**Kick-off: mobile manipulator**

A university robotics lab needs a research robot to work among people: a wheeled base that carries an arm with a gripper. It will fetch and place things between benches and shelves. Students will program it down to the torque of each joint. Most arms on the market keep that level closed, so the arm is ours to build too. We make one a year.

**Where it works**
- Dry rooms indoors, with doors 900 mm wide and 2.1 m high, ramps of 1 in 12 and sills of 10 mm.
- At most 1.1 m long, not counting the arm's own links, and at most 300 kg.

**What it does**
- Drives at 1 m/s, and moves sideways along a bench without turning. It stays put on a ramp with the power off.
- Picks up 3 kg, in objects up to 70 mm wide, from above, 700 mm out from the arm's vertical axis, at any height from 0.7 to 1.7 m.
- Feels contact along the arm and can be guided by hand. It sees its workspace from above.
- Works 4 hours, and recharges overnight from a 230 V socket.

**What it must fit**
- Tools on an ISO 9409-1-50-4-M6 flange.
- The lab's arm controller: 19 inch, 2 U, 483 x 355 x 89 mm.

**Safety**
- An emergency stop within reach at front and rear.
- Finger gaps to ISO 13854 wherever large parts of the body close on each other.

**Cost**
- Parts and outside work below 80,000 euros. That includes any tooling, which this one robot would have to pay for.

**Who makes it**
We are a small robot builder with an assembly hall and a machine shop. Within reach we have foundries, moulders, a forge, gear cutters, printing services, sheet metal and welding shops, extruders, coaters, board makers and the usual catalogue suppliers.

The designer's answer:

## What the brief asks in newtons and millimetres

- **Wheels:** 300 kg on four wheels is 736 N each.
- **Ramp:** 1 in 12 pulls with 300 · 9.81 · 0.083 = 244 N.
- **Arm:** I set 316 mm from shoulder to elbow and 384 mm from elbow to wrist. The wrist can then stand about 700 mm from the shoulder. The roll axis lies 88 mm further out, and the grasp point 210 mm along it.
- **Shoulder height:** to pick from above 700 mm out, the wrist must be 612 mm out, so at most 340 mm above or below the shoulder. The bench puts the wrist at 910 mm, so the shoulder may be at most 1250 high. The top shelf needs at least 1570. No fixed shoulder does both.

## Layout

| Choice | Taken | Rejected, and why |
|---|---|---|
| Sideways travel | Four mecanum wheels, 152 mm | Two driven wheels and castors cannot go sideways; steered wheels need a steering drive each |
| Four wheels on the floor | Front axle rocks ±5°, rear one fixed | Two rigid axles can lift a wheel, and a mecanum base then veers |
| Arm's mount | Hung in front of the column from its top plate | On top of it, the lowest shoulder is 1015 + 333 = 1348: too high for the bench |
| Lift | Two nested stages of 400 | One stage in 659 mm of tube, less 225 for its carriages, gives about 430; 632 is needed |
| Lift screw | Ball screw with motor brake | A sliding screw of equal lead, at 40 %, gives 320 N; about 450 N is needed |

The shoulder now travels from 938 to 1738 mm.

## Keeping four rollers on the floor

The rocker lets each front wheel move 275.5 · sin 5° = 24 mm up or down. It has a price: until it meets its rubber stops, only the rear axle resists roll. With the arm stretched sideways, about 22 kg acts 0.41 m outside the line from front pivot to rear wheel: 88 N m. The other 205 kg or so holds with 205 · 9.81 · 0.126 = 253 N m. That is enough at rest. With the lift up, acceleration is held to 1 m/s². An emergency stop ignores that limit: the gearboxes' losses help the brakes, and 368 / 0.9 = 409 N on 230 kg give 1.8 m/s². Uphill on a ramp, the slope's 0.8 adds to the drives' 1 and makes 1.8. So the base computer must allow ramps, and anything above a crawl, only with the lift down and the arm folded; the crawl's speed has to be worked out from such a stop. So has whether the folded robot stays upright in one, above all sideways.

Each wheel has a 24 V servo with a 20:1 gearbox: 0.8 · 20 · 0.9 = 14 N m. The four push with 4 · 14 / 0.076 = 737 N. Spring-applied brakes hold 7 N m a wheel, or 368 N, against the ramp's 244.

Each arm of a wheel plate takes the whole wheel load once a turn, so the plates are hardened 42CrMo4 with rounded roots; their fatigue life is still to be calculated. Two lead batteries, 58 kg, lie low in the tub as cheap ballast.

## A column that may not trap fingers

Three stock tubes (160 x 160, 140 x 120 and 120 x 80, wall 4) slide on miniature rails. Arm, load and truss put about 160 N m on the column at rest, and 220 at A2's peak torque. Two rails with carriages 180 apart share it: 220 / 0.18 / 2 = 610 N a carriage. The carriages stay fully on their 630 mm rails at both ends of travel.

Each motor gives 2π · 0.64 / 0.005 · 0.9 = 720 N. The truss leaves 25 mm beside, before and above the column, the ISO 13854 gap for fingers, except over the screw heads in its sides.

## Seven joints that feel torque

A seventh axis lets the elbow move aside while the hand stays still. Each joint stacks a frameless motor, a strain wave reducer and a crossed roller bearing round a hollow shaft, so the cable runs inside. Two sizes serve all seven.

| Axis | Needs, N m | Rated / peak | What gives it |
|---|---|---|---|
| A1 | Acceleration, and weight on a ramp | 87 / 140 | As A2 |
| A2 | About 87 at full stretch, an estimate to be tested | 87 / 140 | 1.25 N m · 100 · 0.7; reducer rated 87 |
| A3, A4 | About 45 at A3: 20 from the load, the rest from elbow, forearm and hand; A4 needs less | 87 / 140 | As A2 |
| A5, A6 | About 10: 3 · 9.81 · 0.228 = 6.7 from the load, the rest from wrist and hand | 12 / 28 | 0.25 N m · 80 · 0.6; reducer rated 22 |
| A7 | 1.5, with the load 50 mm off its axis | 12 / 28 | As A6 |
| Finger | 37 N at friction 0.4 | 70 N | 1.3 N m worm motor on a 9 mm pinion radius |

The next link is screwed through the torque sensor's rim to the bearing, so the sensor's spokes carry torque alone. In a large joint each of the six takes 87 / (6 · 0.0245) = 592 N. On 8 x 4 mm the shear peaks at 1.5 · 592 / 32 = 28 MPa, about 500 microstrain at 45°, which a gauge reads well.

When power fails, a pin catches a star on the rotor. The star slips at about 130 N m at a large joint, so the reducer takes no hard stop.

Rack and pinion move the fingers 40 mm each, so they open to 80.

## Making one of everything

The cost limit rules out patterns and moulds: one robot would pay for them all. The arm's links are therefore milled frames under printed skins, not castings. The body is cut sheet and stock profile.

| Pieces | Material | Process, and what it asks |
|---|---|---|
| Tub, axle beams, bridges | S235, 3 mm | Laser, brake, weld; open sections |
| Wheel plates | 42CrMo4 | Laser, bent soft, then hardened |
| Skirts, top plate, side panels | 5052-H32 | Laser; skirts rolled, panels bent, top plate flat |
| Deck, shelf, truss, lift plates | 6061-T6 | Laser, then drilled; all flat |
| Column, rack posts, mast | 6063-T6 | Sawn stock; rail seats milled |
| Five link frames; wrist frame | 7075-T6; 6061-T6 | Milled from the block |
| Joint housings; hubs and sensors | 6061-T6; 7075-T6 | Turned; seats in one chucking where they must align |
| Rotor shafts, axles | C45 | Turned, flats or key seats milled |
| Arm skins | PA12, wall mostly 2.5 | Nylon powder printing; halves with screw bosses |
| Pinion, racks | Brass C360 | Hobbed, cut |

Motors, reducers, bearings, rails, ball screws, rollers, batteries, scanners and the drivers for wheels and lift are bought.

## Power, cables and stops

The base runs on 24 V, 100 Ah. A second 24 V, 100 Ah pack feeds computer and arm controller through an inverter, so driving does not drain them. Two 15 A chargers share one mains inlet.

Four skirt buttons and one on the crate open a two-channel loop. It drops the drives' contactor and stops the arm. One cable passes from board to board through the joints. Loose turns on the deck pay out as the lift rises. The camera stands on a mast on the lift's top plate, and rises with the arm.

## Order of assembly, and getting back in

Weld the chassis; fit axles, batteries and electronics; close it with plate, skirts and deck. Build the column from the inside out, and bolt it down. Add rack and truss. Build the seven joints as cartridges, bolt them to their frames, thread the cable, close the skins. The hand goes on whole, by two screws and one plug, and the arm is bolted to the truss.

The base's drivers and fuses are reached behind the side panels. The batteries are not: everything above the tub must be hoisted off first. I accept that for a deck without a hatch.

## Check against the brief

| Target | Verdict |
|---|---|
| Door 900 x 2100 | Met: 799 over the panel screws, 1821 high with the lift down. The enabling switch's loose lead bows out about 30 mm on one side and must be tucked in |
| Length 1.1 m | Met: 982, from rear skirt to arm plate |
| 300 kg | About 230 estimated; to be weighed |
| 1 m/s, sideways | Met: 138 rpm gives 1.1 m/s |
| Holding on the ramp | Met: 368 N against 244 |
| Driving over the ramp | Met: 737 N against 244. At its crest the tub's nuts keep at least 22 - 319 · 0.042 = 9 mm, at its foot the skirts 24 - 161 / 12 = 11 |
| 10 mm sill | The nuts under the tub, its lowest points, clear by 12. One wheel alone needs 736 · 0.038 = 28 N m of 34 peak; to be tested |
| 700 mm out, 0.7 to 1.7 m | Met: about 790 at the bench, 765 at the top shelf |
| 3 kg | To be tested: A2 has almost no rated margin at full stretch. First its torque must be worked out from the weighed links; above 87 N m it needs a larger drive |
| 70 mm objects | Met: 80 |
| Contact, hand guiding | Sensor in every joint; to be tested |
| View from above | To be tested: the camera, at 1.8 m, is tilted 25° down, and a bench 700 out from the arm's axis lies 0.95 m ahead of it and 1.1 m lower. That is 49° below level, so it aims 24° too high. Its printed mount must tilt it by about 49° |
| 4 hours | Each of the two supplies is 2.4 kWh, or 4 h at 600 W before losses; to be tested. Computer and arm controller are rated 350 + 600 = 950 W, which gives only 2.5 h: unless their average proves low enough, they need a larger pack |
| Overnight charge | 100 / 15 = 6.7 h plus the final stage; to be tested |
| Flange, controller | Met: four M6 on a 50 mm circle, pilot 31.5; the deck has a 483 x 355 place for the controller, 316 high under the shelf |
| Emergency stops | Not yet met at the rear: the one on the crate, 0.9 m up, is black on white and lies loose. It must be red on yellow, to ISO 13850, and fastened. Only partly at the front: its two buttons are 187 mm above the floor, so one must stoop. Another must go on the shelf's front left corner, 0.7 m up: beside the arm's work, not under it |
| Finger gaps | Missed by 1 mm: 25 from the column's walls, but 24 over the small screw heads in its sides. The three plates between the truss's sides must be 4 mm wider: 24 + 2 = 26. The arm can also close on column and mast; its controller must stop it 25 mm short |
| 80,000 euros | Not costed; quotes must settle it before release. Stock profile, laser-cut plate, milled frames, printed skins and two joint sizes serve it |

The model that follows doesn't yet have the travel lock, the high front stop, the red stop on the crate, the wider gap, the arm's limits towards column and mast, or the new camera angle. All six hold up its release, as do the sums still owed.

design.py (build123d, millimetres) builds the pieces and their assembly, and ends with product, the parts list, where each made piece names the folder of its shop programs. Its other words: bodies: what moves as one, the first standing still; joins: how the copies of a body hold; joints: a tree, each at 0 in the pose drawn; stops: copies that meet at the end of a range; couples: gears, screws, belts and cables; rolls: how it runs on the floor; cables: drawn only; order: each copy with the way it comes from, and how far; show: about six seconds of the product at work; along: threaded on before the wire is fixed; yearly: how many are made in a year; spec: the ratings, loads, sizes and flows of such a product; drives: what moves each axis; tools: tool points with their payload. Part 1 of 6:

FILE: design.py
"""Mobile manipulator: mecanum base, telescopic lift, seven-axis arm with a parallel gripper, rack and camera mast."""

import math
from bisect import bisect
from collections import defaultdict
from contextlib import contextmanager
from functools import cache
from itertools import accumulate
from types import SimpleNamespace as Sizes

from build123d import *


# ---------------------------------------------------------------- fasteners and fits
PITCH = {2: 0.4, 2.5: 0.45, 3: 0.5, 4: 0.7, 5: 0.8, 6: 1, 8: 1.25, 10: 1.5}  # ISO 261 coarse
CLEAR = {2: 2.4, 2.5: 2.9, 3: 3.4, 4: 4.5, 5: 5.5, 6: 6.6, 8: 9}  # ISO 273 medium
HEAD = {2: 3.8, 2.5: 4.5, 3: 5.5, 4: 7, 5: 8.5, 6: 10, 8: 13}  # ISO 4762
SINK = 2.24  # ISO 10642 head across, in diameters
CLINCH = {5: Sizes(shank=6.4, body=8.7, high=2), 6: Sizes(shank=8.7, body=11.1, high=4)}  # self-clinching nuts
LEAD_IN = 0.5  # chamfer on bores, spigots and shaft ends
SLIP = 0.06  # play of a pilot, taken off the shaft
CENTRED = 0.01  # play of the pilots that centre a strain wave set
PRESS = 0.02  # interference of a press fit
K5 = 0.01  # a shaft over the bore of its ball bearing
GLUE = 0.06  # play of a glued round seat
UP, DOWN, FORE, AFT, LEFT, RIGHT = (0, 0, 1), (0, 0, -1), (1, 0, 0), (-1, 0, 0), (0, 1, 0), (0, -1, 0)
LOW, HIGH = (Align.CENTER, Align.CENTER, Align.MIN), (Align.CENTER, Align.CENTER, Align.MAX)


# ---------------------------------------------------------------- features
def polar(r, angle, z=0):
    return (r * math.cos(math.radians(angle)), r * math.sin(math.radians(angle)), z)


def circle_of(d, count, z=0, start=0):
    """The places of a bolt circle."""
    return [polar(d / 2, start + 360 * k / count, z) for k in range(count)]


def corners(x, y, z=0):
    return [(a * x, b * y, z) for a in (1, -1) for b in (1, -1)]


def rounded(x, y, r):
    return [(x, -y, r), (x, y, r), (-x, y, r), (-x, -y, r)]


def facing(at, way):
    """A place whose z axis points along way."""
    return Plane(at, z_dir=way).location


def outline(*points, on=Plane.XY):
    """A flat face through (u, v) points; a third number rounds that corner."""
    face = Face(Wire.make_polygon([p[:2] for p in points]))
    for radius in sorted({p[2] for p in points if len(p) > 2 and p[2]}):
        face = face.fillet_2d(radius, [v for v in face.vertices() if any(p[2:] == (radius,) and math.dist(p[:2], (v.X, v.Y)) < 1e-6 for p in points)])
    return on * (face if face.normal_at().Z > 0 else -face)


def half_section(*points):
    """The half section of a round piece through (diameter, z) points; a third number chamfers that corner."""
    line = []
    for before, point, after in zip(points[-1:] + points[:-1], points, points[1:] + points[:1]):
        here = Vector(point[0] / 2, point[1])
        line += [here + (Vector(p[0] / 2, p[1]) - here).normalized() * point[2] for p in (before, after)] if point[2:] else [here]
    return outline(*[(p.X, p.Y) for p in line], on=Plane.XZ)


def block(x, y, z):
    """A box between three pairs of limits."""
    return Solid.make_box(*(abs(b - a) for a, b in (x, y, z)), Plane((min(x), min(y), min(z))))


def rod(d, at, way, length):
    return Solid.make_cylinder(d / 2, length, Plane(at, z_dir=way))


def paddle(points, centre, r, on=Plane.XY):
    """A flat face with a round head: the points run anticlockwise round its foot, and both ends run on as tangents to the head."""
    def touch(p, side):
        reach = math.dist(p[:2], centre)
        turn = math.atan2(p[1] - centre[1], p[0] - centre[0]) + side * math.acos(r / reach)
        return (centre[0] + r * math.cos(turn), centre[1] + r * math.sin(turn))
    foot = outline(touch(points[0], -1), *points, touch(points[-1], 1), centre)
    return on * (foot + Face(Wire.make_circle(r, Plane((*centre, 0))))).face()


def folded(points, t, r, on):
    """The section of a bent sheet, t thick with inside radius r, along a middle line of square corners."""
    line = [Vector(p) for p in points]
    runs = [(b - a).normalized() for a, b in zip(line, line[1:])]
    sides = []
    for side in (1, -1):
        for k, p in list(enumerate(line))[::side]:
            before, after = runs[max(k - 1, 0)], runs[min(k, len(runs) - 1)]
            across, turn = (before + after) / (1 + before.dot(after)) * side * t / 2, before.cross(after).Z * side
            sides.append((p.X - across.Y, p.Y + across.X, 0 if abs(turn) < 1e-9 else r if turn > 0 else r + t))
    return outline(*sides, on=on)


def drill(kind, size, spots, way, depth):
    """Holes from each spot along way. Kinds: plain and reamed (through), counterbore, dowel (reamed, blind), thread (through), tapped (blind), port (tapped in an extrusion's hole), sunk (for a countersunk screw), seat (a bore's lead-in)."""
    shape = [(size, 0), (size, depth), (0, depth)]
    if kind == "tapped":
        core, deep = round(size - PITCH[size], 1), depth + 3 * PITCH[size]
        shape = [(size, 0), (size, depth), (core, depth), (core, deep), (0, deep + 0.3 * core)]
    if kind == "dowel":
        core = round(size - 0.2, 1)
        shape = [(size, 0), (size, depth), (core, depth), (core, depth + 1), (0, depth + 1 + 0.3 * core)]
    if kind == "sunk":
        shape = [(SINK * size, 0), (CLEAR[size], (SINK * size - CLEAR[size]) / 2), (CLEAR[size], depth), (0, depth)]
    if kind == "seat":
        shape = [(size + 2 * LEAD_IN, 0), (size - 2 * LEAD_IN, 2 * LEAD_IN), (0, 2 * LEAD_IN)]
    tool = Solid.revolve(half_section((0, 0), *shape), 360, Axis.Z)
    add([facing(spot, way) * tool for spot in spots], mode=Mode.SUBTRACT)


def bore(d, spots, way, depth):
    """Round openings that are milled, cut or printed."""
    add([rod(d, spot, way, depth) for spot in spots], mode=Mode.SUBTRACT)


def seat(d, spots, way, depth):
    """A bored seat with a lead-in."""
    bore(d, spots, way, depth)
    drill("seat", d, spots, way, depth)


def placed(place, spots):
    return [tuple((place * Pos(*spot)).position) for spot in spots]


def lifted(spots, way, by):
    return [tuple(Vector(spot) + Vector(way) * by) for spot in spots]


def turned(place, way):
    return tuple((place * Pos(*way)).position - place.position)


def ring(inner, outer, low, high, edge=0):
    """The half section of a plain ring."""
    return half_section(*[(*p, edge) if edge else p for p in ((inner, low), (outer, low), (outer, high), (inner, high))])


# ---------------------------------------------------------------- sculpted skins
def flank(half, low, high, full_low, full_high):
    """Points along one side of a section, from y = -low past its widest line (x = half) to y = high; fullness 2 is an ellipse, 6 nearly square."""
    fine = []
    for k in range(-100, 101):
        turn, (reach, power) = k * math.pi / 200, (high, full_high) if k > 0 else (-low, full_low)
        fine.append(Vector(half * math.cos(turn) ** (2 / power) if abs(k) < 100 else 0, reach * abs(math.sin(turn)) ** (2 / power)))
    run = [0, *accumulate((b - a).length for a, b in zip(fine, fine[1:]))]
    spots = [(bisect(run, s := run[-1] * k / 12) - 1, s) for k in range(12)]
    return [*(fine[i] + (fine[i + 1] - fine[i]) * ((s - run[i]) / (run[i + 1] - run[i])) for i, s in spots), fine[-1]]


def even(rows, count):
    """Rows at even steps, on curves that pass through the given ones and never overshoot them."""
    steps = [max(math.dist(a[:4], b[:4]), 1) for a, b in zip(rows, rows[1:])]
    rates = [[(v - u) / h for u, v in zip(a, b)] for a, b, h in zip(rows, rows[1:], steps)]
    slopes = [rates[0], *([2 * p * q / (p + q) if p * q > 0 else 0 for p, q in zip(a, b)] for a, b in zip(rates, rates[1:])), rates[-1]]
    out = []
    for i in range(count):
        s, k = i * sum(steps) / (count - 1), 0
        while k < len(steps) - 1 and s > steps[k]:
            s, k = s - steps[k], k + 1
        t, h = s / steps[k], steps[k]
        out.append([(1 + 2 * t) * (1 - t) ** 2 * a + t * (1 - t) ** 2 * h * p + t * t * (3 - 2 * t) * b + t * t * (t - 1) * h * q for a, b, p, q in zip(rows[k], rows[k + 1], slopes[k], slopes[k + 1])])
    return out


def stacked(rows, wall=0, count=14, on=Plane.XY):
    """A skin along z through rows (z, y low, y high, half width, y of the widest line, fullness low, fullness high), or with a wall the room in it."""
    rows, wires = even(rows, count), []
    for k, (z, low, high, half, mid, *full) in enumerate(rows):
        a, b = rows[max(k - 1, 0)], rows[min(k + 1, count - 1)]
        inset = [wall * min(math.hypot(1, (b[i] - a[i]) / (b[0] - a[0])), 3) for i in (1, 2, 3)]
        side = flank(half - inset[2], mid - low - inset[0], high - mid - inset[1], *full)[::-1]
        ring = Edge.make_spline([*side, *(Vector(-p.X, p.Y) for p in side[-2:0:-1])], periodic=True, parameters=list(range(25)))
        wires.append(on.location * Pos(0, mid, z) * Wire([ring]))
    return Solid.make_loft(wires)


def goose_neck(rows, outside, inside=None, count=26):
    """The +x half of a link that bends from one joint face to the next, between two depths under its skin (solid without the second).
    Rows: (y, z of the throat; y, z of the back; half width; widest line as a share from the throat; fullness at throat and back)."""
    rows, wires = even(rows, count), []
    for k, row in enumerate(rows):
        a, b, curves = rows[max(k - 1, 0)], rows[min(k + 1, count - 1)], []
        for depth in (outside, inside)[:1 + bool(inside)]:
            ends = []
            for i, side in ((0, 1), (2, -1)):
                run = Vector(0, b[i] - a[i], b[i + 1] - a[i + 1]).normalized() if 0 < k < count - 1 else Vector(RIGHT if k else UP)
                ends.append(Vector(0, row[i], row[i + 1]) + Vector(0, run.Z, -run.Y) * side * depth)
            rung = ends[1] - ends[0]
            side = flank(row[4] - depth, rung.length * row[5], rung.length * (1 - row[5]), *row[6:])
            points, pace = [ends[0] + rung * row[5] + rung.normalized() * p.Y + Vector(p.X, 0, 0) for p in side], (side[1] - side[0]).length
            curves.append(Edge.make_spline(points, [Vector(pace, 0, 0), Vector(-pace, 0, 0)], parameters=list(range(13)), scale=False))
        first, last = curves[0], curves[-1]
        rim = [(first @ 1, last @ 1), (last @ 0, first @ 0)] if inside else [(first @ 1, middle := (first @ 0 + first @ 1) / 2), (middle, first @ 0)]
        wires.append(Wire([*curves, *(Edge.make_line(*pair) for pair in rim)]))
    return Solid.make_loft(wires)


# ================================================================ STANDARD PARTS
KEY = {2: 1.5, 2.5: 2, 3: 2.5, 4: 3, 5: 4, 6: 5, 8: 6}  # hexagon sockets
NUT = {3: (5.5, 2.4), 5: (8, 6.2), 6: (10, 4)}  # across flats and height, of nuts and hexagon heads
BALL_BEARINGS = {"6802": (15, 24, 5), "6804": (20, 32, 7), "6004": (20, 42, 12)}
CIRCLIPS = {6: (5.7, 0.7, (2.7, 1.3, 1.2, 2.6, 1.4)), 13: (12.4, 1, (3.4, 2, 1.7, 3.4, 2.6)), 18: (17, 1.2, (3.9, 2.4, 2, 4, 3.6)), 20: (19, 1.2, (4, 2.6, 2, 4, 3.6))}  # DIN 471: groove, thickness; lug, back, plier hole, lug's width, gap


def socket_screw(m, length, head, key):
    with BuildPart() as screw:
        revolve(half_section((0, -length), (m, -length, 0.1 * m), *head, (0, head[-1][1])), Axis.Z)
        with BuildSketch(Plane.XY.offset(head[-1][1])):
            RegularPolygon(key / 2, 6, major_radius=False)
        extrude(amount=-0.4 * m, mode=Mode.SUBTRACT)
    return screw.part


def make_cap_screw(m, length):  # ISO 4762
    return socket_screw(m, length, [(m, 0), (HEAD[m], 0), (HEAD[m], m, 0.1 * m)], KEY[m])


def make_button_screw(m, length):  # ISO 7380
    return socket_screw(m, length, [(m, 0), (1.9 * m, 0), (1.9 * m, 0.08 * m), (1.6 * m, 0.33 * m), (0.9 * m, 0.55 * m)], 0.6 * m)


def make_sunk_screw(m, length):  # ISO 10642
    return socket_screw(m, length, [(m, (1 - SINK) * m / 2), (SINK * m, 0)], 0.6 * m)


def make_hex_screw(m, length):  # ISO 4017
    with BuildPart() as screw:
        revolve(half_section((0, -length), (m, -length, 0.1 * m), (m, 0), (0, 0)), Axis.Z)
        with BuildSketch():
            RegularPolygon(NUT[m][0] / 2, 6, major_radius=False)
        extrude(amount=NUT[m][1])
    return screw.part


def make_tapping_screw(d, length):
    with BuildPart() as screw:
        revolve(half_section((0, -length), (d, -length, 0.3 * d), (d, 0), (1.9 * d, 0), (1.9 * d, 0.7 * d, 0.3 * d), (0, 0.7 * d)), Axis.Z)
    return screw.part


def make_nut(m):
    with BuildPart() as nut:
        with BuildSketch():
            RegularPolygon(NUT[m][0] / 2, 6, major_radius=False)
            Circle(m / 2, mode=Mode.SUBTRACT)
        extrude(amount=NUT[m][1])
    return nut.part


def make_clinch_nut(m):
    c = CLINCH[m]
    with BuildPart() as nut:
        revolve(half_section((m, -0.9), (c.shank, -0.9), (c.shank, 0), (c.body, 0), (c.body, c.high), (m, c.high)), Axis.Z)
    return nut.part


def make_dowel(d, length):  # ISO 2338
    with BuildPart() as pin:
        revolve(half_section((0, 0), (d, 0, 0.1 * d), (d, length, 0.1 * d), (0, length)), Axis.Z)
    return pin.part


def make_spacer(length):
    with BuildPart() as spacer:
        revolve(ring(3.2, 5, 0, length), Axis.Z)
    return spacer.part


def make_bearing_ring(name, inner):
    """The balls are drawn as one ridge on the inner ring."""
    d, outer, width = BALL_BEARINGS[name]
    race, v, mid = d + 0.32 * (outer - d), 1, width / 2
    with BuildPart() as bearing:
        if inner:
            revolve(half_section((d, 0), (race, 0), (race, mid - v), (race + 2 * v, mid), (race, mid + v), (race, width), (d, width)), Axis.Z)
        else:
            revolve(half_section((outer, 0, 0.3), (race + 0.5, 0), (race + 0.5, mid - v + 0.2), (race + 2 * v + 0.1, mid), (race + 0.5, mid + v - 0.2), (race + 0.5, width), (outer, width, 0.3)), Axis.Z)
    return bearing.part


def make_circlip(d):
    groove, t, (lug, back, hole, wide, gap) = CIRCLIPS[d]
    inner, across = groove / 2, (gap + wide) / 2
    with BuildPart() as clip:
        with BuildSketch() as flat:
            with Locations((0, 0.2 * back)):
                Circle(inner + 0.8 * back)
            with Locations((-across, -0.6 * inner), (across, -0.6 * inner)):
                Rectangle(wide, inner + lug, align=(Align.CENTER, Align.MAX))
            Circle(inner + lug, mode=Mode.INTERSECT)
            Circle(inner, mode=Mode.SUBTRACT)
            Rectangle(gap, inner + 2 * lug, align=(Align.CENTER, Align.MAX), mode=Mode.SUBTRACT)
            fillet(flat.vertices(), 0.15 * back)
            down = math.sqrt((inner + lug - hole) ** 2 - across ** 2)
            with Locations((-across, -down), (across, -down)):
                Circle(hole / 2, mode=Mode.SUBTRACT)
        extrude(amount=t)
    return clip.part


def guide_rail(size, length, first):
    """A miniature profile rail along x, on z = 0, with its holes from the first on."""
    spots = range(first - length // 2, length // 2 - 4, size.pitch)
    with BuildPart() as rail:
        Box(length, size.rail_w, size.rail_h, align=LOW)
        add([block((-length, length), (side * (size.rail_w / 2 - 1), side * size.rail_w), (size.rail_h - 3.2, size.rail_h - 1.2)) for side in (1, -1)], mode=Mode.SUBTRACT)
        bore(3.5, [(x, 0, 0) for x in spots], UP, size.rail_h)
        bore(6, [(x, 0, size.rail_h) for x in spots], DOWN, size.sink)
    return rail.part


def guide_carriage(size):
    with BuildPart() as carriage:
        add(block((-size.long / 2, size.long / 2), (-size.wide / 2, size.wide / 2), (size.gap, size.high)))
        Box(size.long, size.rail_w + 0.06, size.rail_h + 0.03, align=LOW, mode=Mode.SUBTRACT)
        add([block((-size.long / 2, size.long / 2), (side * (size.rail_w / 2 - 0.97), side * (size.rail_w / 2 + 0.5)), (size.rail_h - 3.17, size.rail_h - 1.23)) for side in (1, -1)])  # rows of balls
        bore(3, corners(size.along / 2, size.across / 2, size.high), DOWN, size.deep)
    return carriage.part


# Appliance inlet IEC 60320 C14 with switch and fuse, to its data sheet
IEC_INLET_SWITCH_W = 50  # overall width
IEC_INLET_SWITCH_H = 51.5  # overall height
IEC_INLET_SWITCH_CORE = 31  # width of the flange without its screw lugs
IEC_INLET_SWITCH_T = 3  # flange thickness
IEC_INLET_SWITCH_CUT_W = 27.5  # cut-out width
IEC_INLET_SWITCH_CUT_H = 47.5  # cut-out height
IEC_INLET_SWITCH_CUT_R = 2  # largest corner radius of the cut-out
IEC_INLET_SWITCH_SCREWS = [-20, 20]  # screws from the middle, along x; none if it snaps in
IEC_INLET_SWITCH_SCREW = 3.4  # screw hole, countersunk for M3
IEC_INLET_SWITCH_CLIPS = []  # sides with a snap, -1 and 1; none if it is screwed
IEC_INLET_SWITCH_PANEL = 5  # panel thickness (snap-in: exact, screwed: the most)
IEC_INLET_SWITCH_INLET_Y = -13.5  # middle of the inlet from the middle of the cut-out
IEC_INLET_SWITCH_FUSE_Y = [0.3]  # middle of the fuse drawer; none without a fuse
IEC_INLET_SWITCH_SWITCH_Y = 14  # middle of the switch
IEC_INLET_SWITCH_TILT = 9  # the rocker's tilt to either side
IEC_INLET_SWITCH_BEHIND = 24  # depth of the body behind the panel's outside
IEC_INLET_SWITCH_TAB = 4.8  # tab width, 0.8 thick
IEC_INLET_SWITCH_TAB_L = 8  # tab length


def make_iec_inlet_switch_inlet():
    floor = IEC_INLET_SWITCH_T - 16.5  # the pins stand on it
    with BuildPart() as inlet:
        with BuildSketch():
            RectangleRounded(IEC_INLET_SWITCH_CORE, IEC_INLET_SWITCH_H, 2)
            for x in IEC_INLET_SWITCH_SCREWS:
                with Locations((x, 0)):
                    Circle(IEC_INLET_SWITCH_W / 2 - abs(x))
            make_hull()
        extrude(amount=IEC_INLET_SWITCH_T)
        with BuildSketch():
            RectangleRounded(IEC_INLET_SWITCH_CUT_W - 0.4, IEC_INLET_SWITCH_CUT_H - 0.4, IEC_INLET_SWITCH_CUT_R + 0.3)
        extrude(amount=-IEC_INLET_SWITCH_BEHIND)
        with BuildSketch(Plane.XY.offset(IEC_INLET_SWITCH_T)):
            with Locations((0, IEC_INLET_SWITCH_INLET_Y)):
                Polygon((-12.3, -8.3), (12.3, -8.3), (12.3, 3.3), (7.3, 8.3), (-7.3, 8.3), (-12.3, 3.3), align=None)
        extrude(amount=-16.5, mode=Mode.SUBTRACT)
        with Locations((-7, IEC_INLET_SWITCH_INLET_Y - 2, floor - 0.5), (7, IEC_INLET_SWITCH_INLET_Y - 2, floor - 0.5), (0, IEC_INLET_SWITCH_INLET_Y + 2, floor - 0.5)):
            Box(2, 4, 15.5, align=(Align.CENTER, Align.CENTER, Align.MIN))
        with Locations((-7, IEC_INLET_SWITCH_INLET_Y - 2, -IEC_INLET_SWITCH_BEHIND), (7, IEC_INLET_SWITCH_INLET_Y - 2, -IEC_INLET_SWITCH_BEHIND), (0, IEC_INLET_SWITCH_INLET_Y + 2, -IEC_INLET_SWITCH_BEHIND), *[(x, IEC_INLET_SWITCH_SWITCH_Y + y, -IEC_INLET_SWITCH_BEHIND) for x in (-4, 4) for y in (-3.5, 3.5)]):
            Box(0.8, IEC_INLET_SWITCH_TAB, 2 * IEC_INLET_SWITCH_TAB_L)
        with Locations((0, IEC_INLET_SWITCH_SWITCH_Y, IEC_INLET_SWITCH_T)):
            Box(19.2, 13, 18, mode=Mode.SUBTRACT)  # the rocker's well
        for x in IEC_INLET_SWITCH_SCREWS:
            with Locations((x, 0, IEC_INLET_SWITCH_T)):
                CounterSinkHole(IEC_INLET_SWITCH_SCREW / 2, 3.2)
        for side in IEC_INLET_SWITCH_CLIPS:  # snaps that spring out behind the panel
            with BuildSketch(Plane.XZ):
                Polygon((side * (IEC_INLET_SWITCH_CUT_W / 2 - 0.5), -IEC_INLET_SWITCH_PANEL - 0.1), (side * (IEC_INLET_SWITCH_CUT_W / 2 + 1), -IEC_INLET_SWITCH_PANEL - 0.1), (side * (IEC_INLET_SWITCH_CUT_W / 2 - 0.5), -IEC_INLET_SWITCH_PANEL - 7), align=None)
            extrude(amount=4, both=True)
        for y in IEC_INLET_SWITCH_FUSE_Y:
            with BuildSketch(Plane.XY.offset(IEC_INLET_SWITCH_T)):
                with Locations((0, y)):
                    Rectangle(24, 8)
                    Rectangle(23, 7, mode=Mode.SUBTRACT)
                with Locations((0, y - 3)):
                    Rectangle(7, 2)  # notch to pull the drawer out
            extrude(amount=-1.5, mode=Mode.SUBTRACT)
    return inlet.part


def make_iec_inlet_switch_rocker():
    with BuildPart() as rocker:
        with BuildSketch(Plane.XZ):
            Polygon((-8.8, 3.2), (0, 1.8), (8.8, 3.2), (8.2, -3), (-8.2, -3), align=None)
        extrude(amount=6.3, both=True)
    return rocker.part.moved(Location((0, IEC_INLET_SWITCH_SWITCH_Y, IEC_INLET_SWITCH_T - 1), (0, -IEC_INLET_SWITCH_TILT, 0)))


# ================================================================ ARM: axes and skin
FOOT_AT = (420, 0, 605)
SHOULDER, UPPER_ARM, ELBOW_OFFSET, FOREARM, WRIST_OFFSET, FLANGE = 333, 316, 82.5, 384, 88, 107
POSE = (-3, -14, 7, -117, 0, 117, 45)
LIMITS = ((-166, 166), (-101, 101), (-166, 166), (-176, -4), (-166, 166), (-1, 215), (-166, 166))
WALL = 2.5  # printed shells
SEAM = 0.5  # half the gap between two links
LINK_R, WRIST_R = 55, 44
SHOULDER_SEAM, ELBOW_SEAM = 192, 122  # from A2 to the seams of A1 and A3, from A4 to those of A3 and A5
FOREARM_SEAM = FOREARM - ELBOW_SEAM
WRIST_SEAM, WRIST_RING, ROLL_SEAM = 14, 13, 40  # along A6 to the bright ring, that ring's width, along A7 to the second ring

# Each link is drawn along z with its barrel toward +y and its origin level with the axis across it.
SHOULDER_ROWS = [
    (-LINK_R, SEAM - SHOULDER_SEAM, LINK_R, SEAM - SHOULDER_SEAM, LINK_R, 0.5, 2, 2), (-55, -165, 55, -165, 55, 0.5, 2, 2), (-55, -132, 58, -138, 55, 0.5, 2, 2),
    (-49, -108, 69, -115, 54, 0.5, 2, 2.1), (-31, -91, 85, -91, 53, 0.52, 2, 2.2), (-10, -77, 103, -63, 52, 0.56, 2, 2.2), (5, -66, 121, -31, 53, 0.6, 1.9, 2.3),
    (11, -59, 129, 3, 55, 0.6, 2, 2.3), (10, -56, 118, 36, 55, 0.54, 2, 2.2), (7, -55, 88, 53, 55, 0.5, 2, 2), (4, -55, 45, 55, 55, 0.5, 2, 2), (SEAM, -LINK_R, SEAM, LINK_R, LINK_R, 0.5, 2, 2)]
FOREARM_ROWS = [
    (-LINK_R, SEAM - FOREARM_SEAM, LINK_R, SEAM - FOREARM_SEAM, LINK_R, 0.5, 2, 2), (-55, -238, 55, -238, 55, 0.5, 2, 2), (-54, -208, 59, -212, 54, 0.5, 2, 2),
    (-45, -182, 69, -186, 51, 0.52, 2, 2.2), (-15, -166, 79, -162, 45, 0.56, 2, 2.4), (22, -152, 87, -137, 38, 0.55, 2.2, 2.6), (44, -125, 92, -111, 32, 0.5, 2.6, 2.8),
    (49, -92, 95, -84, 29, 0.5, 2.8, 2.8), (49, -66, 97, -56, 31, 0.5, 2.8, 2.8), (46, -53, 99, -26, 37, 0.6, 2.4, 2.8), (42, -47, 99, 6, 43, 0.64, 2.1, 2.6),
    (38, -44, 91, 34, 44, 0.55, 2, 2.3), (33, -44, 64, 44, 44, 0.5, 2, 2), (WRIST_SEAM + WRIST_RING + SEAM, -WRIST_R, WRIST_SEAM + WRIST_RING + SEAM, WRIST_R, WRIST_R, 0.5, 2, 2)]
ELBOW = Sizes(r=LINK_R, offset=ELBOW_OFFSET, bottom=SEAM - ELBOW_SEAM, top=-20, crown=40, mouth=SEAM, bore=54, hole=51.2, lean=42, cap=62, cap_top=106, button=32, dome=5, latch=49,
              rows=[(SEAM, -54, 84, 54, 0, 2, 1.9), (10, -54, 116, 54, 0, 2, 1.8), (26, -54, 128, 54, 0, 2, 1.8), (44, -54, 118, 54, 0, 2, 1.8), (55, -54, 90, 54, 0, 2, 1.9), (62, -54, 54, 54, 0, 2, 2)],
              cap_line=[(54, 62), (52.5, 76), (48, 90), (42, 100), (35, 106)])
WRIST = Sizes(r=WRIST_R, offset=WRIST_OFFSET, bottom=SEAM - ROLL_SEAM, top=74, crown=16, mouth=SEAM - WRIST_SEAM, bore=43, hole=39, lean=-4, cap=35, cap_top=53, button=23,
              rows=[(SEAM - WRIST_SEAM, -43, 78, 43, 0, 2, 2.4), (-2, -43, 100, 43, 0, 2, 3), (18, -43, 98, 43, 0, 2, 2.8), (35, -43, 56, 43, 0, 2, 2.6)],
              cap_rows=[(35, -43, 56, 43, 0, 2, 2.6), (45, -40, 53, 40, 0, 2, 2.6), (53, -33, 46, 32, 0, 2, 2.6)])
FOOT_PLANE = Plane((0, 0, 0), x_dir=RIGHT, z_dir=UP)
FOOT_T = 12
FOOT_ROWS = [(FOOT_T, -128, 70, 73, -5, 3.2, 2.2), (45, -125, 66, 69, -4, 3.2, 2.2), (76, -118, 62, 65, -3, 3, 2.1), (100, -92, 59, 60, -1, 2.5, 2), (122, -63, 56, 56, 0, 2, 2),
             (SHOULDER - SHOULDER_SEAM - SEAM, -LINK_R, LINK_R, LINK_R, 0, 2, 2)]


def chain():
    steps = (Pos(0, 0, SHOULDER), Rot(-90, 0, 0), Rot(90, 0, 0) * Pos(0, 0, UPPER_ARM), Rot(90, 0, 0) * Pos(ELBOW_OFFSET, 0, 0),
             Rot(-90, 0, 0) * Pos(-ELBOW_OFFSET, 0, FOREARM), Rot(90, 0, 0), Rot(90, 0, 0) * Pos(WRIST_OFFSET, 0, 0))
    return list(accumulate((step * Rot(0, 0, angle) for step, angle in zip(steps, POSE)), lambda a, b: a * b, initial=Pos(*FOOT_AT)))


AXES = chain()
BACKWARD = Plane((0, 0, 0), x_dir=AFT, z_dir=LEFT).location
# Where each link stands as it is drawn; elbow and wrist links have their barrel's axis at x = offset.
LINK = [AXES[0], AXES[1] * Rot(0, 0, 180), AXES[2] * BACKWARD, AXES[3], AXES[4] * Pos(-ELBOW_OFFSET, 0, 0) * Rot(90, 0, 0), AXES[5],
        AXES[6] * Pos(WRIST_OFFSET, 0, 0) * BACKWARD, AXES[7]]
HAND = AXES[7] * Pos(0, 0, FLANGE) * Rot(0, 0, -45)


@cache
def foot_skin(wall=0):
    return stacked(FOOT_ROWS, wall, on=FOOT_PLANE)


def barrel_plane(link):
    """z along the barrel's axis, y toward the link's column."""
    toward = Vector(-math.cos(math.radians(link.lean)), 0, -math.sin(math.radians(link.lean)))
    return Plane((link.offset, 0, 0), x_dir=toward.cross(Vector(LEFT)), z_dir=LEFT)


@cache
def offset_skin(name, wall=0):
    """An elbow or wrist link: a crowned column, and beside it a barrel that flows into it."""
    link = {"elbow": ELBOW, "wrist": WRIST}[name]
    r, top, bottom = link.r - wall, link.top - wall, link.bottom - wall
    column = Solid.revolve(outline((0, bottom), (r, bottom), (r, top, link.crown - wall), (0, top), on=Plane.XZ), 360, Axis.Z).rotate(Axis.Z, -135)
    column -= rod(2 * (link.bore + 3 + wall), (link.offset, link.mouth + wall, 0), RIGHT, 2 * link.r)  # room for the next link's barrel
    skin = column + stacked([(link.rows[0][0] + wall, *link.rows[0][1:]), *link.rows[1:]], wall, on=barrel_plane(link))
    return skin + rod(2 * link.hole, (link.offset, link.mouth - 1, 0), LEFT, link.cap - link.mouth + 2) if wall == WALL else skin


# ================================================================ ARM: joint cartridges
# z = 0 is the output face, the tail lies toward -z. From the front: torque sensor, crossed roller bearing, strain wave reducer, motor, brake, encoders, board.
# The next link is screwed through the sensor's rim to the race clamp, which sits in the bearing: weight and tilt go that way.
# The reducer drives the sensor's boss by a hub that passes freely through the race clamp, so the spokes carry torque alone.
def cartridge(**given):
    j = Sizes(**given)
    j.sensor_d, j.boss_t = j.flange_d + 3, 1.5 * j.flex_screw[0]
    j.z_ring = -j.flange_t - 1
    j.z_roller = j.z_ring - j.ring_t
    j.z_hub = j.z_roller - j.roller[2]
    j.z_flex = j.z_hub - j.hub_t
    j.z_spline = j.z_flex - j.cup_long
    j.z_back = j.z_spline - j.spline_w
    j.z_split = j.z_back + j.spline_w // 2
    j.z_seat = j.z_back - j.screw - 4
    j.shaft_d, j.ball_d, j.ball_w = BALL_BEARINGS[j.ball]
    j.z_ball = j.z_back - 3 - j.ball_w
    j.z_stack = j.z_seat - j.coil - 1 - j.stack
    j.z_star = j.z_stack - j.coil - 1 - STAR_T
    j.z_cover = j.z_star - FACING_T - COLLAR_LONG
    j.z_end = j.z_cover - j.ball_w - 1.5
    j.z_tube = j.z_end - 2 - 2 * CODE_RING_T
    j.z_board = j.z_end - BOARD_LIFT
    j.seat_d, j.tail_pcd = j.shaft_d - 2, j.motor_d + 5
    j.star_seat, j.facing_d = j.shaft_d + 2.5, j.shaft_d + 12
    j.pilot_d, j.lead_r = j.motor_d + 12, j.motor_d / 2 - 2.8
    return j


STAR_T, BOARD_T, BOARD_LIFT, PILOT_DEEP = 1.5, 1.6, 9, 2
NIP = 0.15  # the housing ends short of the seal ring by more than the output bearing's width tolerance (0 to -0.1), so that the screws clamp its outer ring
SENSOR_T, DOWEL_LONG, DOWEL_IN, SPOKE_ROOM, HUB_GAP = 4, 14, 4, 2, 0.3  # the hub's gap in the race clamp is narrow and long enough to keep the grease in
RACE_NUT = Sizes(pitch=1, relief=2, root=1.4, wide=11, hole=3, clear=0.5)
BUSH_PLAY = 0.06  # on the cable tube, once the press has closed the bush's bore
BUS_PLUG = Sizes(pitch=3, wall=3.6, long=9.9, high=7.4, out=7.7, latch=10.3, peg=4.6, peg_d=3, axis=3.9)  # Micro-Fit 3.0, side entry, as mated
LIP_SQUEEZE, PIN_STROKE, PRELOAD_GAP, BUSH_LONG, HEAD_PEGS = 0.2, 3, 1, 6, Sizes(d=2, long=2, y=4)
# The brake star slips between two bronze facings (friction 0.18), pressed by a wave spring of brake_force: at 1.3 N m in the large joint and 0.26 N m
# in the small one. That is 130 and 21 N m at the output, more than the rated torque and less than the peak.
FACING_T, COLLAR_LONG = 0.5, 1.5
CODE_RING_T, SOLENOID_D, SOLENOID_LONG, LEAD_HOLE = 2.5, 11, 13, 4
LARGE = cartridge(name="large", od=100, pcd=92.5, screw=4, flange_d=78, flange_t=8, rim_d=58, boss_d=40, spokes=6, spoke_w=8, spoke_r=2.2, out_pcd=68, out_screw=5, dowel=4, seat_t=12,
                  ring_t=5, roller=(50, 80, 13), race_d=60, seal_d=70, hub_t=3, spigot_d=20, flex_pcd=30, flex_t=5, cup_d=63.5, cup_long=22, spline_d=85, spline_w=10, spline_pcd=75,
                  ball="6804", flat=0.7, motor_d=70, stack=18, coil=5, gap_d=51, rotor_bore=40, tube=(12, 10), code_d=32, pin_r=26, ratio=100, torque=87, peak=140, speed=150,
                  long_screw=70, short_screw=60, flex_screws=8, flex_screw=(6, 45), spline_screws=12, spline_screw=16, brake_force=260, preload=130, poles=6, bus=(30, -5.5))
SMALL = cartridge(name="small", od=74, pcd=67, screw=3, flange_d=56, flange_t=6, rim_d=40, boss_d=27, spokes=4, spoke_w=3, spoke_r=2, out_pcd=48, out_screw=4, dowel=3, seat_t=14,
                  ring_t=4, roller=(35, 60, 10), race_d=42, seal_d=52, hub_t=2.5, spigot_d=12, flex_pcd=19, flex_t=3, cup_d=43.2, cup_long=21.5, spline_d=60, spline_w=6.5, spline_pcd=54,
                  ball="6802", flat=0.5, motor_d=50, stack=8, coil=4, gap_d=34, rotor_bore=26, tube=(9, 7), code_d=24, pin_r=18.5, ratio=80, torque=12, peak=28, speed=180,
                  long_screw=60, short_screw=50, flex_screws=6, flex_screw=(4, 35), spline_screws=6, spline_screw=12, brake_force=65, preload=50, poles=4, bus=(20.5, -2.5))


def mount_spots(j, z):
    return circle_of(j.pcd, 6, z, 30)


def tie_spots(j, z):
    return circle_of(j.pcd, 2, z)


def output_spots(j, z):
    return circle_of(j.out_pcd, j.spokes, z, 180 / j.spokes)


def rim_spots(j, z):
    return circle_of(j.out_pcd, 2, z, 360 / j.spokes)


def tail_spots(j, z):
    return circle_of(j.tail_pcd, 3, z, 90)


def flex_spots(j, z):
    return circle_of(j.flex_pcd, j.flex_screws, z)


def spline_spots(j, z):
    return circle_of(j.spline_pcd, j.spline_screws, z)


def head_spot(j, z):
    return (-j.code_d / 2 - 8, 0, z)


def head_pegs(j, z):
    return [(head_spot(j, z)[0], side * HEAD_PEGS.y, z) for side in (1, -1)]


def turned_sensor(j):
    with BuildPart() as blank:
        revolve(half_section((j.spigot_d, 0, 0.3), (j.flange_d, 0), (j.flange_d, -PILOT_DEEP, 0.3), (j.sensor_d, -PILOT_DEEP), (j.sensor_d, SENSOR_T, LEAD_IN),
                             (j.boss_d - 1, SENSOR_T), (j.boss_d - 1, j.boss_t, 0.3), (j.spigot_d, j.boss_t, 0.3)), Axis.Z)
    return blank.part


def torque_sensor(j):
    """Its collar centres it on the race clamp, and the next link on it."""
    with BuildPart() as sensor:
        add(turned_sensor(j))
        with BuildSketch() as windows:
            Circle(j.rim_d / 2)
            Circle(j.boss_d / 2, mode=Mode.SUBTRACT)
            with PolarLocations(j.rim_d / 2, j.spokes, start_angle=180 / j.spokes):
                Rectangle(j.rim_d / 2, j.spoke_w, mode=Mode.SUBTRACT)
            fillet(windows.vertices().filter_by(lambda v: abs(v.Y) > 1e-6), j.spoke_r)
        extrude(amount=SENSOR_T, mode=Mode.SUBTRACT)
        drill("thread", j.flex_screw[0], flex_spots(j, j.boss_t), DOWN, j.boss_t)
        drill("plain", CLEAR[j.out_screw], output_spots(j, SENSOR_T), DOWN, SENSOR_T)
        drill("sunk", 3, rim_spots(j, SENSOR_T), DOWN, SENSOR_T)
        drill("reamed", j.dowel + 0.02, [(j.out_pcd / 2, 0, SENSOR_T)], DOWN, SENSOR_T)
    return sensor.part


def make_gauge_foil(j):
    """A pair of grids at 45 degrees lies on the face of each spoke, half way along. It reads the spoke's shear, which has one sign from end to end and is level there."""
    mid = (j.boss_d + j.rim_d) / 4
    with BuildPart() as foil:
        with BuildSketch(Plane.XY.offset(SENSOR_T)):
            Circle(mid + 0.6)
            Circle(mid - 0.6, mode=Mode.SUBTRACT)
            with PolarLocations(mid, j.spokes, start_angle=180 / j.spokes):
                Rectangle(4, j.spoke_w - 0.4)
        extrude(amount=0.3)
    return foil.part


def race_nut_long(j):
    return j.hub_t + 1 - RACE_NUT.clear


def race_clamp(j):
    """Carries the next link. Its sleeve sits in the inner ring of the output bearing, which the race nut draws against its shoulder; the seal runs on that shoulder's rim."""
    n, d, hole, end = RACE_NUT, j.roller[0], j.boss_d + 2 * HUB_GAP, j.z_hub - race_nut_long(j)
    with BuildPart() as clamp:
        revolve(half_section((hole, end), (d, end, LEAD_IN), (d, j.z_hub + 0.3), (d - n.root, j.z_hub + 0.3), (d - n.root, j.z_hub + 0.3 + n.relief), (d, j.z_hub + 0.3 + n.relief), (d, j.z_roller),
                             (j.race_d, j.z_roller, LEAD_IN), (j.race_d, -j.flange_t), (j.flange_d - CENTRED, -j.flange_t, 0.3), (j.flange_d - CENTRED, 0, LEAD_IN),
                             (j.rim_d, 0), (j.rim_d, -SPOKE_ROOM), (hole, -SPOKE_ROOM, LEAD_IN)), Axis.Z)
        drill("thread", j.out_screw, output_spots(j, 0), DOWN, j.flange_t)
        drill("thread", 3, rim_spots(j, 0), DOWN, j.flange_t)
        drill("reamed", j.dowel - PRESS, [(j.out_pcd / 2, 0, 0)], DOWN, j.flange_t)
    return clamp.part


def turned_race_nut(j, inner):
    with BuildPart() as blank:
        revolve(ring(inner, j.roller[0] + RACE_NUT.wide, j.z_hub - race_nut_long(j), j.z_hub), Axis.Z)
    return blank.part


def race_nut(j):
    """Is set with a pin spanner, and locked with threadlocker."""
    with BuildPart() as nut:
        add(turned_race_nut(j, j.roller[0]))
        drill("plain", RACE_NUT.hole, circle_of(j.roller[0] + RACE_NUT.wide / 2, 2, j.z_hub), DOWN, race_nut_long(j))
    return nut.part


def seal_ring(j):
    """Is centred on the outer ring of the output bearing, clamps it, and holds the seal."""
    pilot, low = j.roller[1] + SLIP, j.z_roller - PILOT_DEEP
    with BuildPart() as clamp:
        revolve(half_section((j.seal_d, j.z_ring, LEAD_IN), (j.od, j.z_ring, LEAD_IN), (j.od, low, LEAD_IN), (pilot, low, 0.3), (pilot, j.z_roller), (j.seal_d, j.z_roller, LEAD_IN)), Axis.Z)
        drill("plain", CLEAR[j.screw], mount_spots(j, j.z_ring) + tie_spots(j, j.z_ring), DOWN, j.z_ring - low)
    return clamp.part


def make_lip_seal(j):
    low, high = j.z_roller + LEAD_IN, j.z_ring - LEAD_IN
    with BuildPart() as seal:
        revolve(half_section((j.seal_d + LIP_SQUEEZE, low, 0.3), (j.seal_d + LIP_SQUEEZE, high), (j.race_d + 1, high), (j.race_d - 2 * LIP_SQUEEZE, low + 0.8), (j.race_d + 2, low + 0.8), (j.race_d + 3, high - 1), (j.seal_d - 2, high - 1), (j.seal_d - 2, low)), Axis.Z)
    return seal.part


def make_roller_ring(j, inner):
    """A crossed roller bearing; the rollers are drawn as one ridge on the inner ring."""
    d, outer, width = j.roller
    pitch, v, mid = (d + outer) / 2 - 1, 0.26 * width, j.z_hub + width / 2
    with BuildPart() as bearing:
        if inner:
            revolve(half_section((d, j.z_hub, LEAD_IN), (pitch - 0.5, j.z_hub), (pitch - 0.5, mid - v), (pitch + 2 * v - 0.5, mid), (pitch - 0.5, mid + v), (pitch - 0.5, j.z_roller), (d, j.z_roller, LEAD_IN)), Axis.Z)
        else:
            revolve(half_section((outer, j.z_hub, LEAD_IN), (pitch + 0.5, j.z_hub), (pitch + 0.5, mid - v + 0.45), (pitch + 2 * v - 0.4, mid), (pitch + 0.5, mid + v - 0.45), (pitch + 0.5, j.z_roller), (outer, j.z_roller, LEAD_IN)), Axis.Z)
    return bearing.part


def output_hub(j):
    """Is screwed between the flexspline and the sensor's boss, and centred in both."""
    pilot, tube, top, low = j.spigot_d - CENTRED, j.tube[0] + GLUE, j.boss_t - 3, j.z_flex - j.flex_t + 0.5
    with BuildPart() as hub:
        revolve(half_section((tube, low, 0.3), (pilot, low, 0.3), (pilot, j.z_flex), (j.boss_d, j.z_flex, 0.3), (j.boss_d, 0, LEAD_IN),
                             (pilot, 0), (pilot, top, LEAD_IN), (j.tube[1], top, LEAD_IN), (j.tube[1], j.z_roller), (tube, j.z_roller)), Axis.Z)
        drill("plain", CLEAR[j.flex_screw[0]], flex_spots(j, j.z_flex), UP, -j.z_flex)
    return hub.part


def cable_tube(j):
    """Turns with the output: it keeps the cable off the rotor, runs in a bush in the rotor's tail, and carries the output's code ring flush with its end."""
    with BuildPart() as tube:
        revolve(ring(j.tube[1], j.tube[0], j.z_tube, j.z_roller), Axis.Z)
    return tube.part


def make_tube_bush(j):
    """As bought: its thin wall passes the whole press on to its bore."""
    tail = j.z_end - 1 - CODE_RING_T
    with BuildPart() as bush:
        revolve(ring(j.tube[0] + BUSH_PLAY + 2 * PRESS, j.tube[0] + 2 + 2 * PRESS, tail, tail + BUSH_LONG, 0.3), Axis.Z)
    return bush.part


def gear_housing(j):
    cup, top = j.cup_d + 4.5, j.z_roller - PILOT_DEEP - NIP
    with BuildPart() as housing:
        revolve(half_section((j.od, top, LEAD_IN), (j.roller[1], top, LEAD_IN), (j.roller[1], j.z_hub), (j.roller[1] - 7, j.z_hub), (j.roller[1] - 7, j.z_flex), (cup, j.z_flex),
                             (cup, j.z_spline, LEAD_IN), (j.spline_d + CENTRED, j.z_spline), (j.spline_d + CENTRED, j.z_split, LEAD_IN), (j.od, j.z_split, LEAD_IN)), Axis.Z)
        drill("plain", CLEAR[j.screw], mount_spots(j, top) + tie_spots(j, top), DOWN, top - j.z_split)
        drill("tapped", j.screw, spline_spots(j, j.z_spline), UP, 2 * j.screw + 1)
    return housing.part


def make_circular_spline(j):
    with BuildPart() as spline:
        revolve(ring(j.cup_d + 0.1, j.spline_d, j.z_back, j.z_spline, LEAD_IN), Axis.Z)
        bore(CLEAR[j.screw], circle_of(j.spline_pcd, 12, j.z_back), UP, j.spline_w)
    return spline.part


def make_flexspline(j):
    outer, inner = j.cup_d - 0.4, j.cup_d - 2
    with BuildPart() as cup:
        revolve(half_section((j.spigot_d, j.z_flex), (j.boss_d, j.z_flex), (j.boss_d, j.z_flex - 1), (outer, j.z_flex - 1, 2), (outer, j.z_back), (inner, j.z_back), (inner, j.z_flex - 1.8, 1.6),
                             (j.boss_d, j.z_flex - 1.8), (j.boss_d, j.z_flex - j.flex_t), (j.spigot_d, j.z_flex - j.flex_t)), Axis.Z)
        bore(CLEAR[j.flex_screw[0]], flex_spots(j, j.z_flex), DOWN, j.flex_t)
    return cup.part


def make_wave_generator(j):
    with BuildPart() as plug:
        revolve(ring(j.seat_d, j.cup_d - 2.2, j.z_back, j.z_spline, 0.3), Axis.Z)
        add(block((-j.seat_d / 2 - 1, j.flat - j.seat_d / 2 - 0.03), (-j.seat_d / 2, j.seat_d / 2), (j.z_back, j.z_spline)))  # the flat in its bore
        revolve(ring(0.76 * j.cup_d, 0.88 * j.cup_d, j.z_back, j.z_back + 1.5), Axis.Z, mode=Mode.SUBTRACT)  # between the races of its thin bearing
    return plug.part


def motor_housing(j):
    pilot, outer, end, floor, lip = j.pilot_d - SLIP, j.motor_d + 10, j.z_cover - 1.5, j.z_back - 0.5, j.ball_d - 4
    with BuildPart() as housing:
        revolve(half_section((j.od, j.z_split, LEAD_IN), (j.spline_d + CENTRED, j.z_split, LEAD_IN), (j.spline_d + CENTRED, floor), (lip, floor),
                             (lip, j.z_ball + j.ball_w + PRELOAD_GAP), (j.ball_d, j.z_ball + j.ball_w + PRELOAD_GAP), (j.ball_d, j.z_seat, LEAD_IN), (j.motor_d - 3, j.z_seat), (j.motor_d - 3, j.z_stack + j.stack),
                             (j.motor_d + GLUE, j.z_stack + j.stack), (j.motor_d + GLUE, end, 0.3), (outer, end, 0.3), (outer, j.z_seat - 4), (pilot, j.z_seat - 4, LEAD_IN), (pilot, j.z_seat), (j.od, j.z_seat, LEAD_IN)), Axis.Z)
        drill("plain", CLEAR[j.screw], mount_spots(j, j.z_split), DOWN, j.z_split - j.z_seat)
        drill("counterbore", HEAD[j.screw] + 0.3, spline_spots(j, floor), DOWN, j.screw)
        drill("thread", j.screw, tie_spots(j, j.z_split), DOWN, j.z_split - j.z_seat)
        drill("tapped", 3, tail_spots(j, end), UP, 10.5)
    return housing.part


def make_stator(j):
    top = j.z_stack + j.stack
    with BuildPart() as motor:
        revolve(half_section((j.gap_d, j.z_stack), (j.gap_d + 2.6, j.z_stack), (j.gap_d + 2.6, j.z_stack - j.coil, 1.2), (j.motor_d - 4, j.z_stack - j.coil, 1.2), (j.motor_d - 4, j.z_stack), (j.motor_d, j.z_stack),
                             (j.motor_d, top), (j.motor_d - 4, top), (j.motor_d - 4, top + j.coil, 1.2), (j.gap_d + 2.6, top + j.coil, 1.2), (j.gap_d + 2.6, top), (j.gap_d, top)), Axis.Z)
    return motor.part


def make_rotor(j):
    with BuildPart() as magnets:
        revolve(ring(j.rotor_bore, j.gap_d - 1.2, j.z_stack - 2, j.z_stack + j.stack + 2), Axis.Z)
    return magnets.part


def turned_shaft(j):
    inner, bush, shoulder, seat, top = j.tube[0] + 1, j.tube[0] + 2, j.star_seat, j.rotor_bore - GLUE, j.z_stack + j.stack + 2
    (groove, clip, _), plug, journal = CIRCLIPS[j.seat_d], j.seat_d + K5, j.shaft_d + K5
    nose, tail, code, collar = j.z_spline + clip + 2, j.z_end - 1 - CODE_RING_T, j.z_end - 1, j.z_cover + COLLAR_LONG
    with BuildPart() as shaft:
        revolve(half_section((inner, nose), (plug, nose, 0.3), (plug, j.z_spline + clip + 0.1), (groove, j.z_spline + clip + 0.1), (groove, j.z_spline), (plug, j.z_spline), (plug, j.z_back),
                             (journal, j.z_back, 0.3), (journal, j.z_ball), (shoulder, j.z_ball), (shoulder, top), (seat, top, LEAD_IN), (seat, j.z_stack - 2), (j.rotor_bore + 3, j.z_stack - 2),
                             (j.rotor_bore + 3, j.z_stack - 3.5), (shoulder, j.z_stack - 3.5), (shoulder, collar, 0.3), (journal, collar), (journal, code, 0.3), (plug, code), (plug, tail, 0.3),
                             (bush, tail, 0.3), (bush, tail + BUSH_LONG), (inner, tail + BUSH_LONG)), Axis.Z)
    return shaft.part


def rotor_shaft(j):
    with BuildPart() as shaft:
        add(turned_shaft(j))
        add(block((-j.seat_d, j.flat - j.seat_d / 2), (-j.seat_d, j.seat_d), (j.z_back, 0)), mode=Mode.SUBTRACT)  # the flat that drives the wave generator
    return shaft.part


def brake_star(j):
    """The solenoid's pin drops between its teeth when the power fails; the rotor then runs down against the friction of the facings."""
    with BuildPart() as star:
        with BuildSketch(Plane.XY.offset(j.z_star)):
            Circle(j.pin_r - 4)
            with PolarLocations(j.pin_r - 2.5, 6, start_angle=30):
                RectangleRounded(8, 5, 1)
        extrude(amount=STAR_T)
        drill("reamed", j.star_seat + 0.1, [(0, 0, j.z_star + STAR_T)], DOWN, STAR_T)
    return star.part


def brake_facing(j):
    with BuildPart() as washer:
        with BuildSketch():
            Circle(j.facing_d / 2)
            Circle(j.star_seat / 2 + 0.15, mode=Mode.SUBTRACT)
        extrude(amount=FACING_T)
    return washer.part

def brake_collar(j):
    """Is pressed against the shaft's shoulder; its narrow end bears on the inner ring of the tail bearing."""
    top, neck, hole = j.z_cover + COLLAR_LONG, j.shaft_d + 2.5, j.shaft_d + K5 - PRESS
    with BuildPart() as collar:
        revolve(half_section((hole, top), (j.facing_d, top), (j.facing_d, top - 1), (neck, top - 1), (neck, j.z_cover), (hole, j.z_cover)), Axis.Z)
    return collar.part


def brake_spring_sizes(j):
    """Bore, outside and fitted height."""
    return j.star_seat + 0.5, j.facing_d, j.z_stack - 3.5 - (j.z_star + STAR_T + FACING_T)


def preload_spring_sizes(j):
    return j.ball_d - 5, j.ball_d - 0.4, PRELOAD_GAP


def make_wave_spring(inner, outer, high):
    """The room that it fills as fitted."""
    with BuildPart() as spring:
        revolve(ring(inner, outer, 0, high), Axis.Z)
    return spring.part


def tail_cover(j):
    end, lip = j.z_cover - 1.5, j.ball_d - 4
    with BuildPart() as cover:
        revolve(half_section((j.ball_d, j.z_cover, LEAD_IN), (j.motor_d, j.z_cover, LEAD_IN), (j.motor_d, end), (j.motor_d + 10, end), (j.motor_d + 10, j.z_end, 0.3), (lip, j.z_end),
                             (lip, j.z_cover - j.ball_w), (j.ball_d, j.z_cover - j.ball_w)), Axis.Z)
        thick = j.z_cover - j.z_end
        drill("plain", CLEAR[3], tail_spots(j, j.z_end), UP, thick)
        drill("reamed", SOLENOID_D, [(j.pin_r, 0, j.z_end)], UP, thick)
        drill("plain", LEAD_HOLE, [(0, -j.lead_r, j.z_end)], UP, thick)
        drill("thread", 3, [head_spot(j, j.z_end)], UP, thick)
        drill("reamed", HEAD_PEGS.d + 0.02, head_pegs(j, j.z_end), UP, thick)
    return cover.part


def make_brake_solenoid():
    with BuildPart() as coil:
        revolve(half_section((3.1, 0), (SOLENOID_D - GLUE, 0, 0.3), (SOLENOID_D - GLUE, -SOLENOID_LONG), (0, -SOLENOID_LONG), (0, 2 - SOLENOID_LONG), (3.1, 2 - SOLENOID_LONG)), Axis.Z)
    return coil.part


def make_brake_pin():
    with BuildPart() as pin:
        revolve(half_section((0, 0.5), (3, 0.5, LEAD_IN), (3, 2 - SOLENOID_LONG), (0, 2 - SOLENOID_LONG)), Axis.Z)
    return pin.part


def make_code_ring(j, inner):
    with BuildPart() as code:
        revolve(ring(inner - K5, j.code_d, 0, CODE_RING_T), Axis.Z)
    return code.part


def make_encoder_head():
    """Reads both code rings; its origin is its screw hole, and two pegs locate it."""
    with BuildPart() as head:
        add(block((-3.5, 7.5), (-6, 6), (-2, 0)))
        add(block((3.5, 7.5), (-6, 6), (-7.5, 0)))
        add([rod(HEAD_PEGS.d, (0, side * HEAD_PEGS.y, 0), UP, HEAD_PEGS.long) for side in (1, -1)])
        bore(CLEAR[3], [(0, 0, 0)], DOWN, 2)
    return head.part


def bus_mouths(j):
    """Of the two bus sockets, on the outer face of the board. They open along it, toward -y."""
    return [(side * j.bus[0], j.bus[1], j.z_board - BOARD_T) for side in (1, -1)]


def make_bus_socket(j):
    """With its plug in it; the origin lies on the board, under the mouth, which opens toward +y."""
    p = BUS_PLUG
    half = (j.poles / 2 - 1) * p.pitch / 2 + p.wall
    with BuildPart() as socket:
        add(block((-half, half), (-p.long, 0), (0, p.high)))
        add(block((1.6 - half, half - 1.6), (0, p.out), (0.4, p.high)))  # the plug
        add(block((-1.7, 1.7), (-4, p.out), (p.high, p.latch)))  # its latch
        add(rod(p.peg_d - 0.1, (0, -p.peg, 0), DOWN, BOARD_T))
    return socket.part


def driver_board(j):
    with BuildPart() as board:
        with BuildSketch():
            Circle(j.pilot_d / 2 - 0.5)
            Circle(j.tube[0] / 2, mode=Mode.SUBTRACT)
            with Locations(*[(x, -y) for x, y, _ in tail_spots(j, 0)]):
                Circle(1.6, mode=Mode.SUBTRACT)
            with Locations(*[(x, -y - BUS_PLUG.peg) for x, y, _ in bus_mouths(j)]):
                Circle(BUS_PLUG.peg_d / 2, mode=Mode.SUBTRACT)
            if j is LARGE:
                with Locations((0, j.lead_r - 0.5)):
                    Circle(1.5, mode=Mode.SUBTRACT)  # the peg of the motor's socket
        extrude(amount=BOARD_T)
    return board.part


def make_large_torque_sensor():
    return torque_sensor(LARGE)


def make_small_torque_sensor():
    return torque_sensor(SMALL)


def make_large_race_clamp():
    return race_clamp(LARGE)


def make_small_race_clamp():
    return race_clamp(SMALL)


def make_large_race_nut():
    return race_nut(LARGE)


def make_small_race_nut():
    return race_nut(SMALL)


def make_large_seal_ring():
    return seal_ring(LARGE)


def make_small_seal_ring():
    return seal_ring(SMALL)


def make_large_output_hub():
    return output_hub(LARGE)


def make_small_output_hub():
    return output_hub(SMALL)


def make_large_cable_tube():
    return cable_tube(LARGE)


def make_small_cable_tube():
    return cable_tube(SMALL)


def make_large_gear_housing():
    return gear_housing(LARGE)


def make_small_gear_housing():
    return gear_housing(SMALL)


def make_large_motor_housing():
    return motor_housing(LARGE)


def make_small_motor_housing():
    return motor_housing(SMALL)


def make_large_rotor_shaft():
    return rotor_shaft(LARGE)


def make_small_rotor_shaft():
    return rotor_shaft(SMALL)


def make_large_brake_star():
    return brake_star(LARGE)


def make_small_brake_star():
    return brake_star(SMALL)


def make_large_brake_facing():
    return brake_facing(LARGE)


def make_small_brake_facing():
    return brake_facing(SMALL)


def make_large_brake_collar():
    return brake_collar(LARGE)


def make_small_brake_collar():
    return brake_collar(SMALL)


def make_large_tail_cover():
    return tail_cover(LARGE)
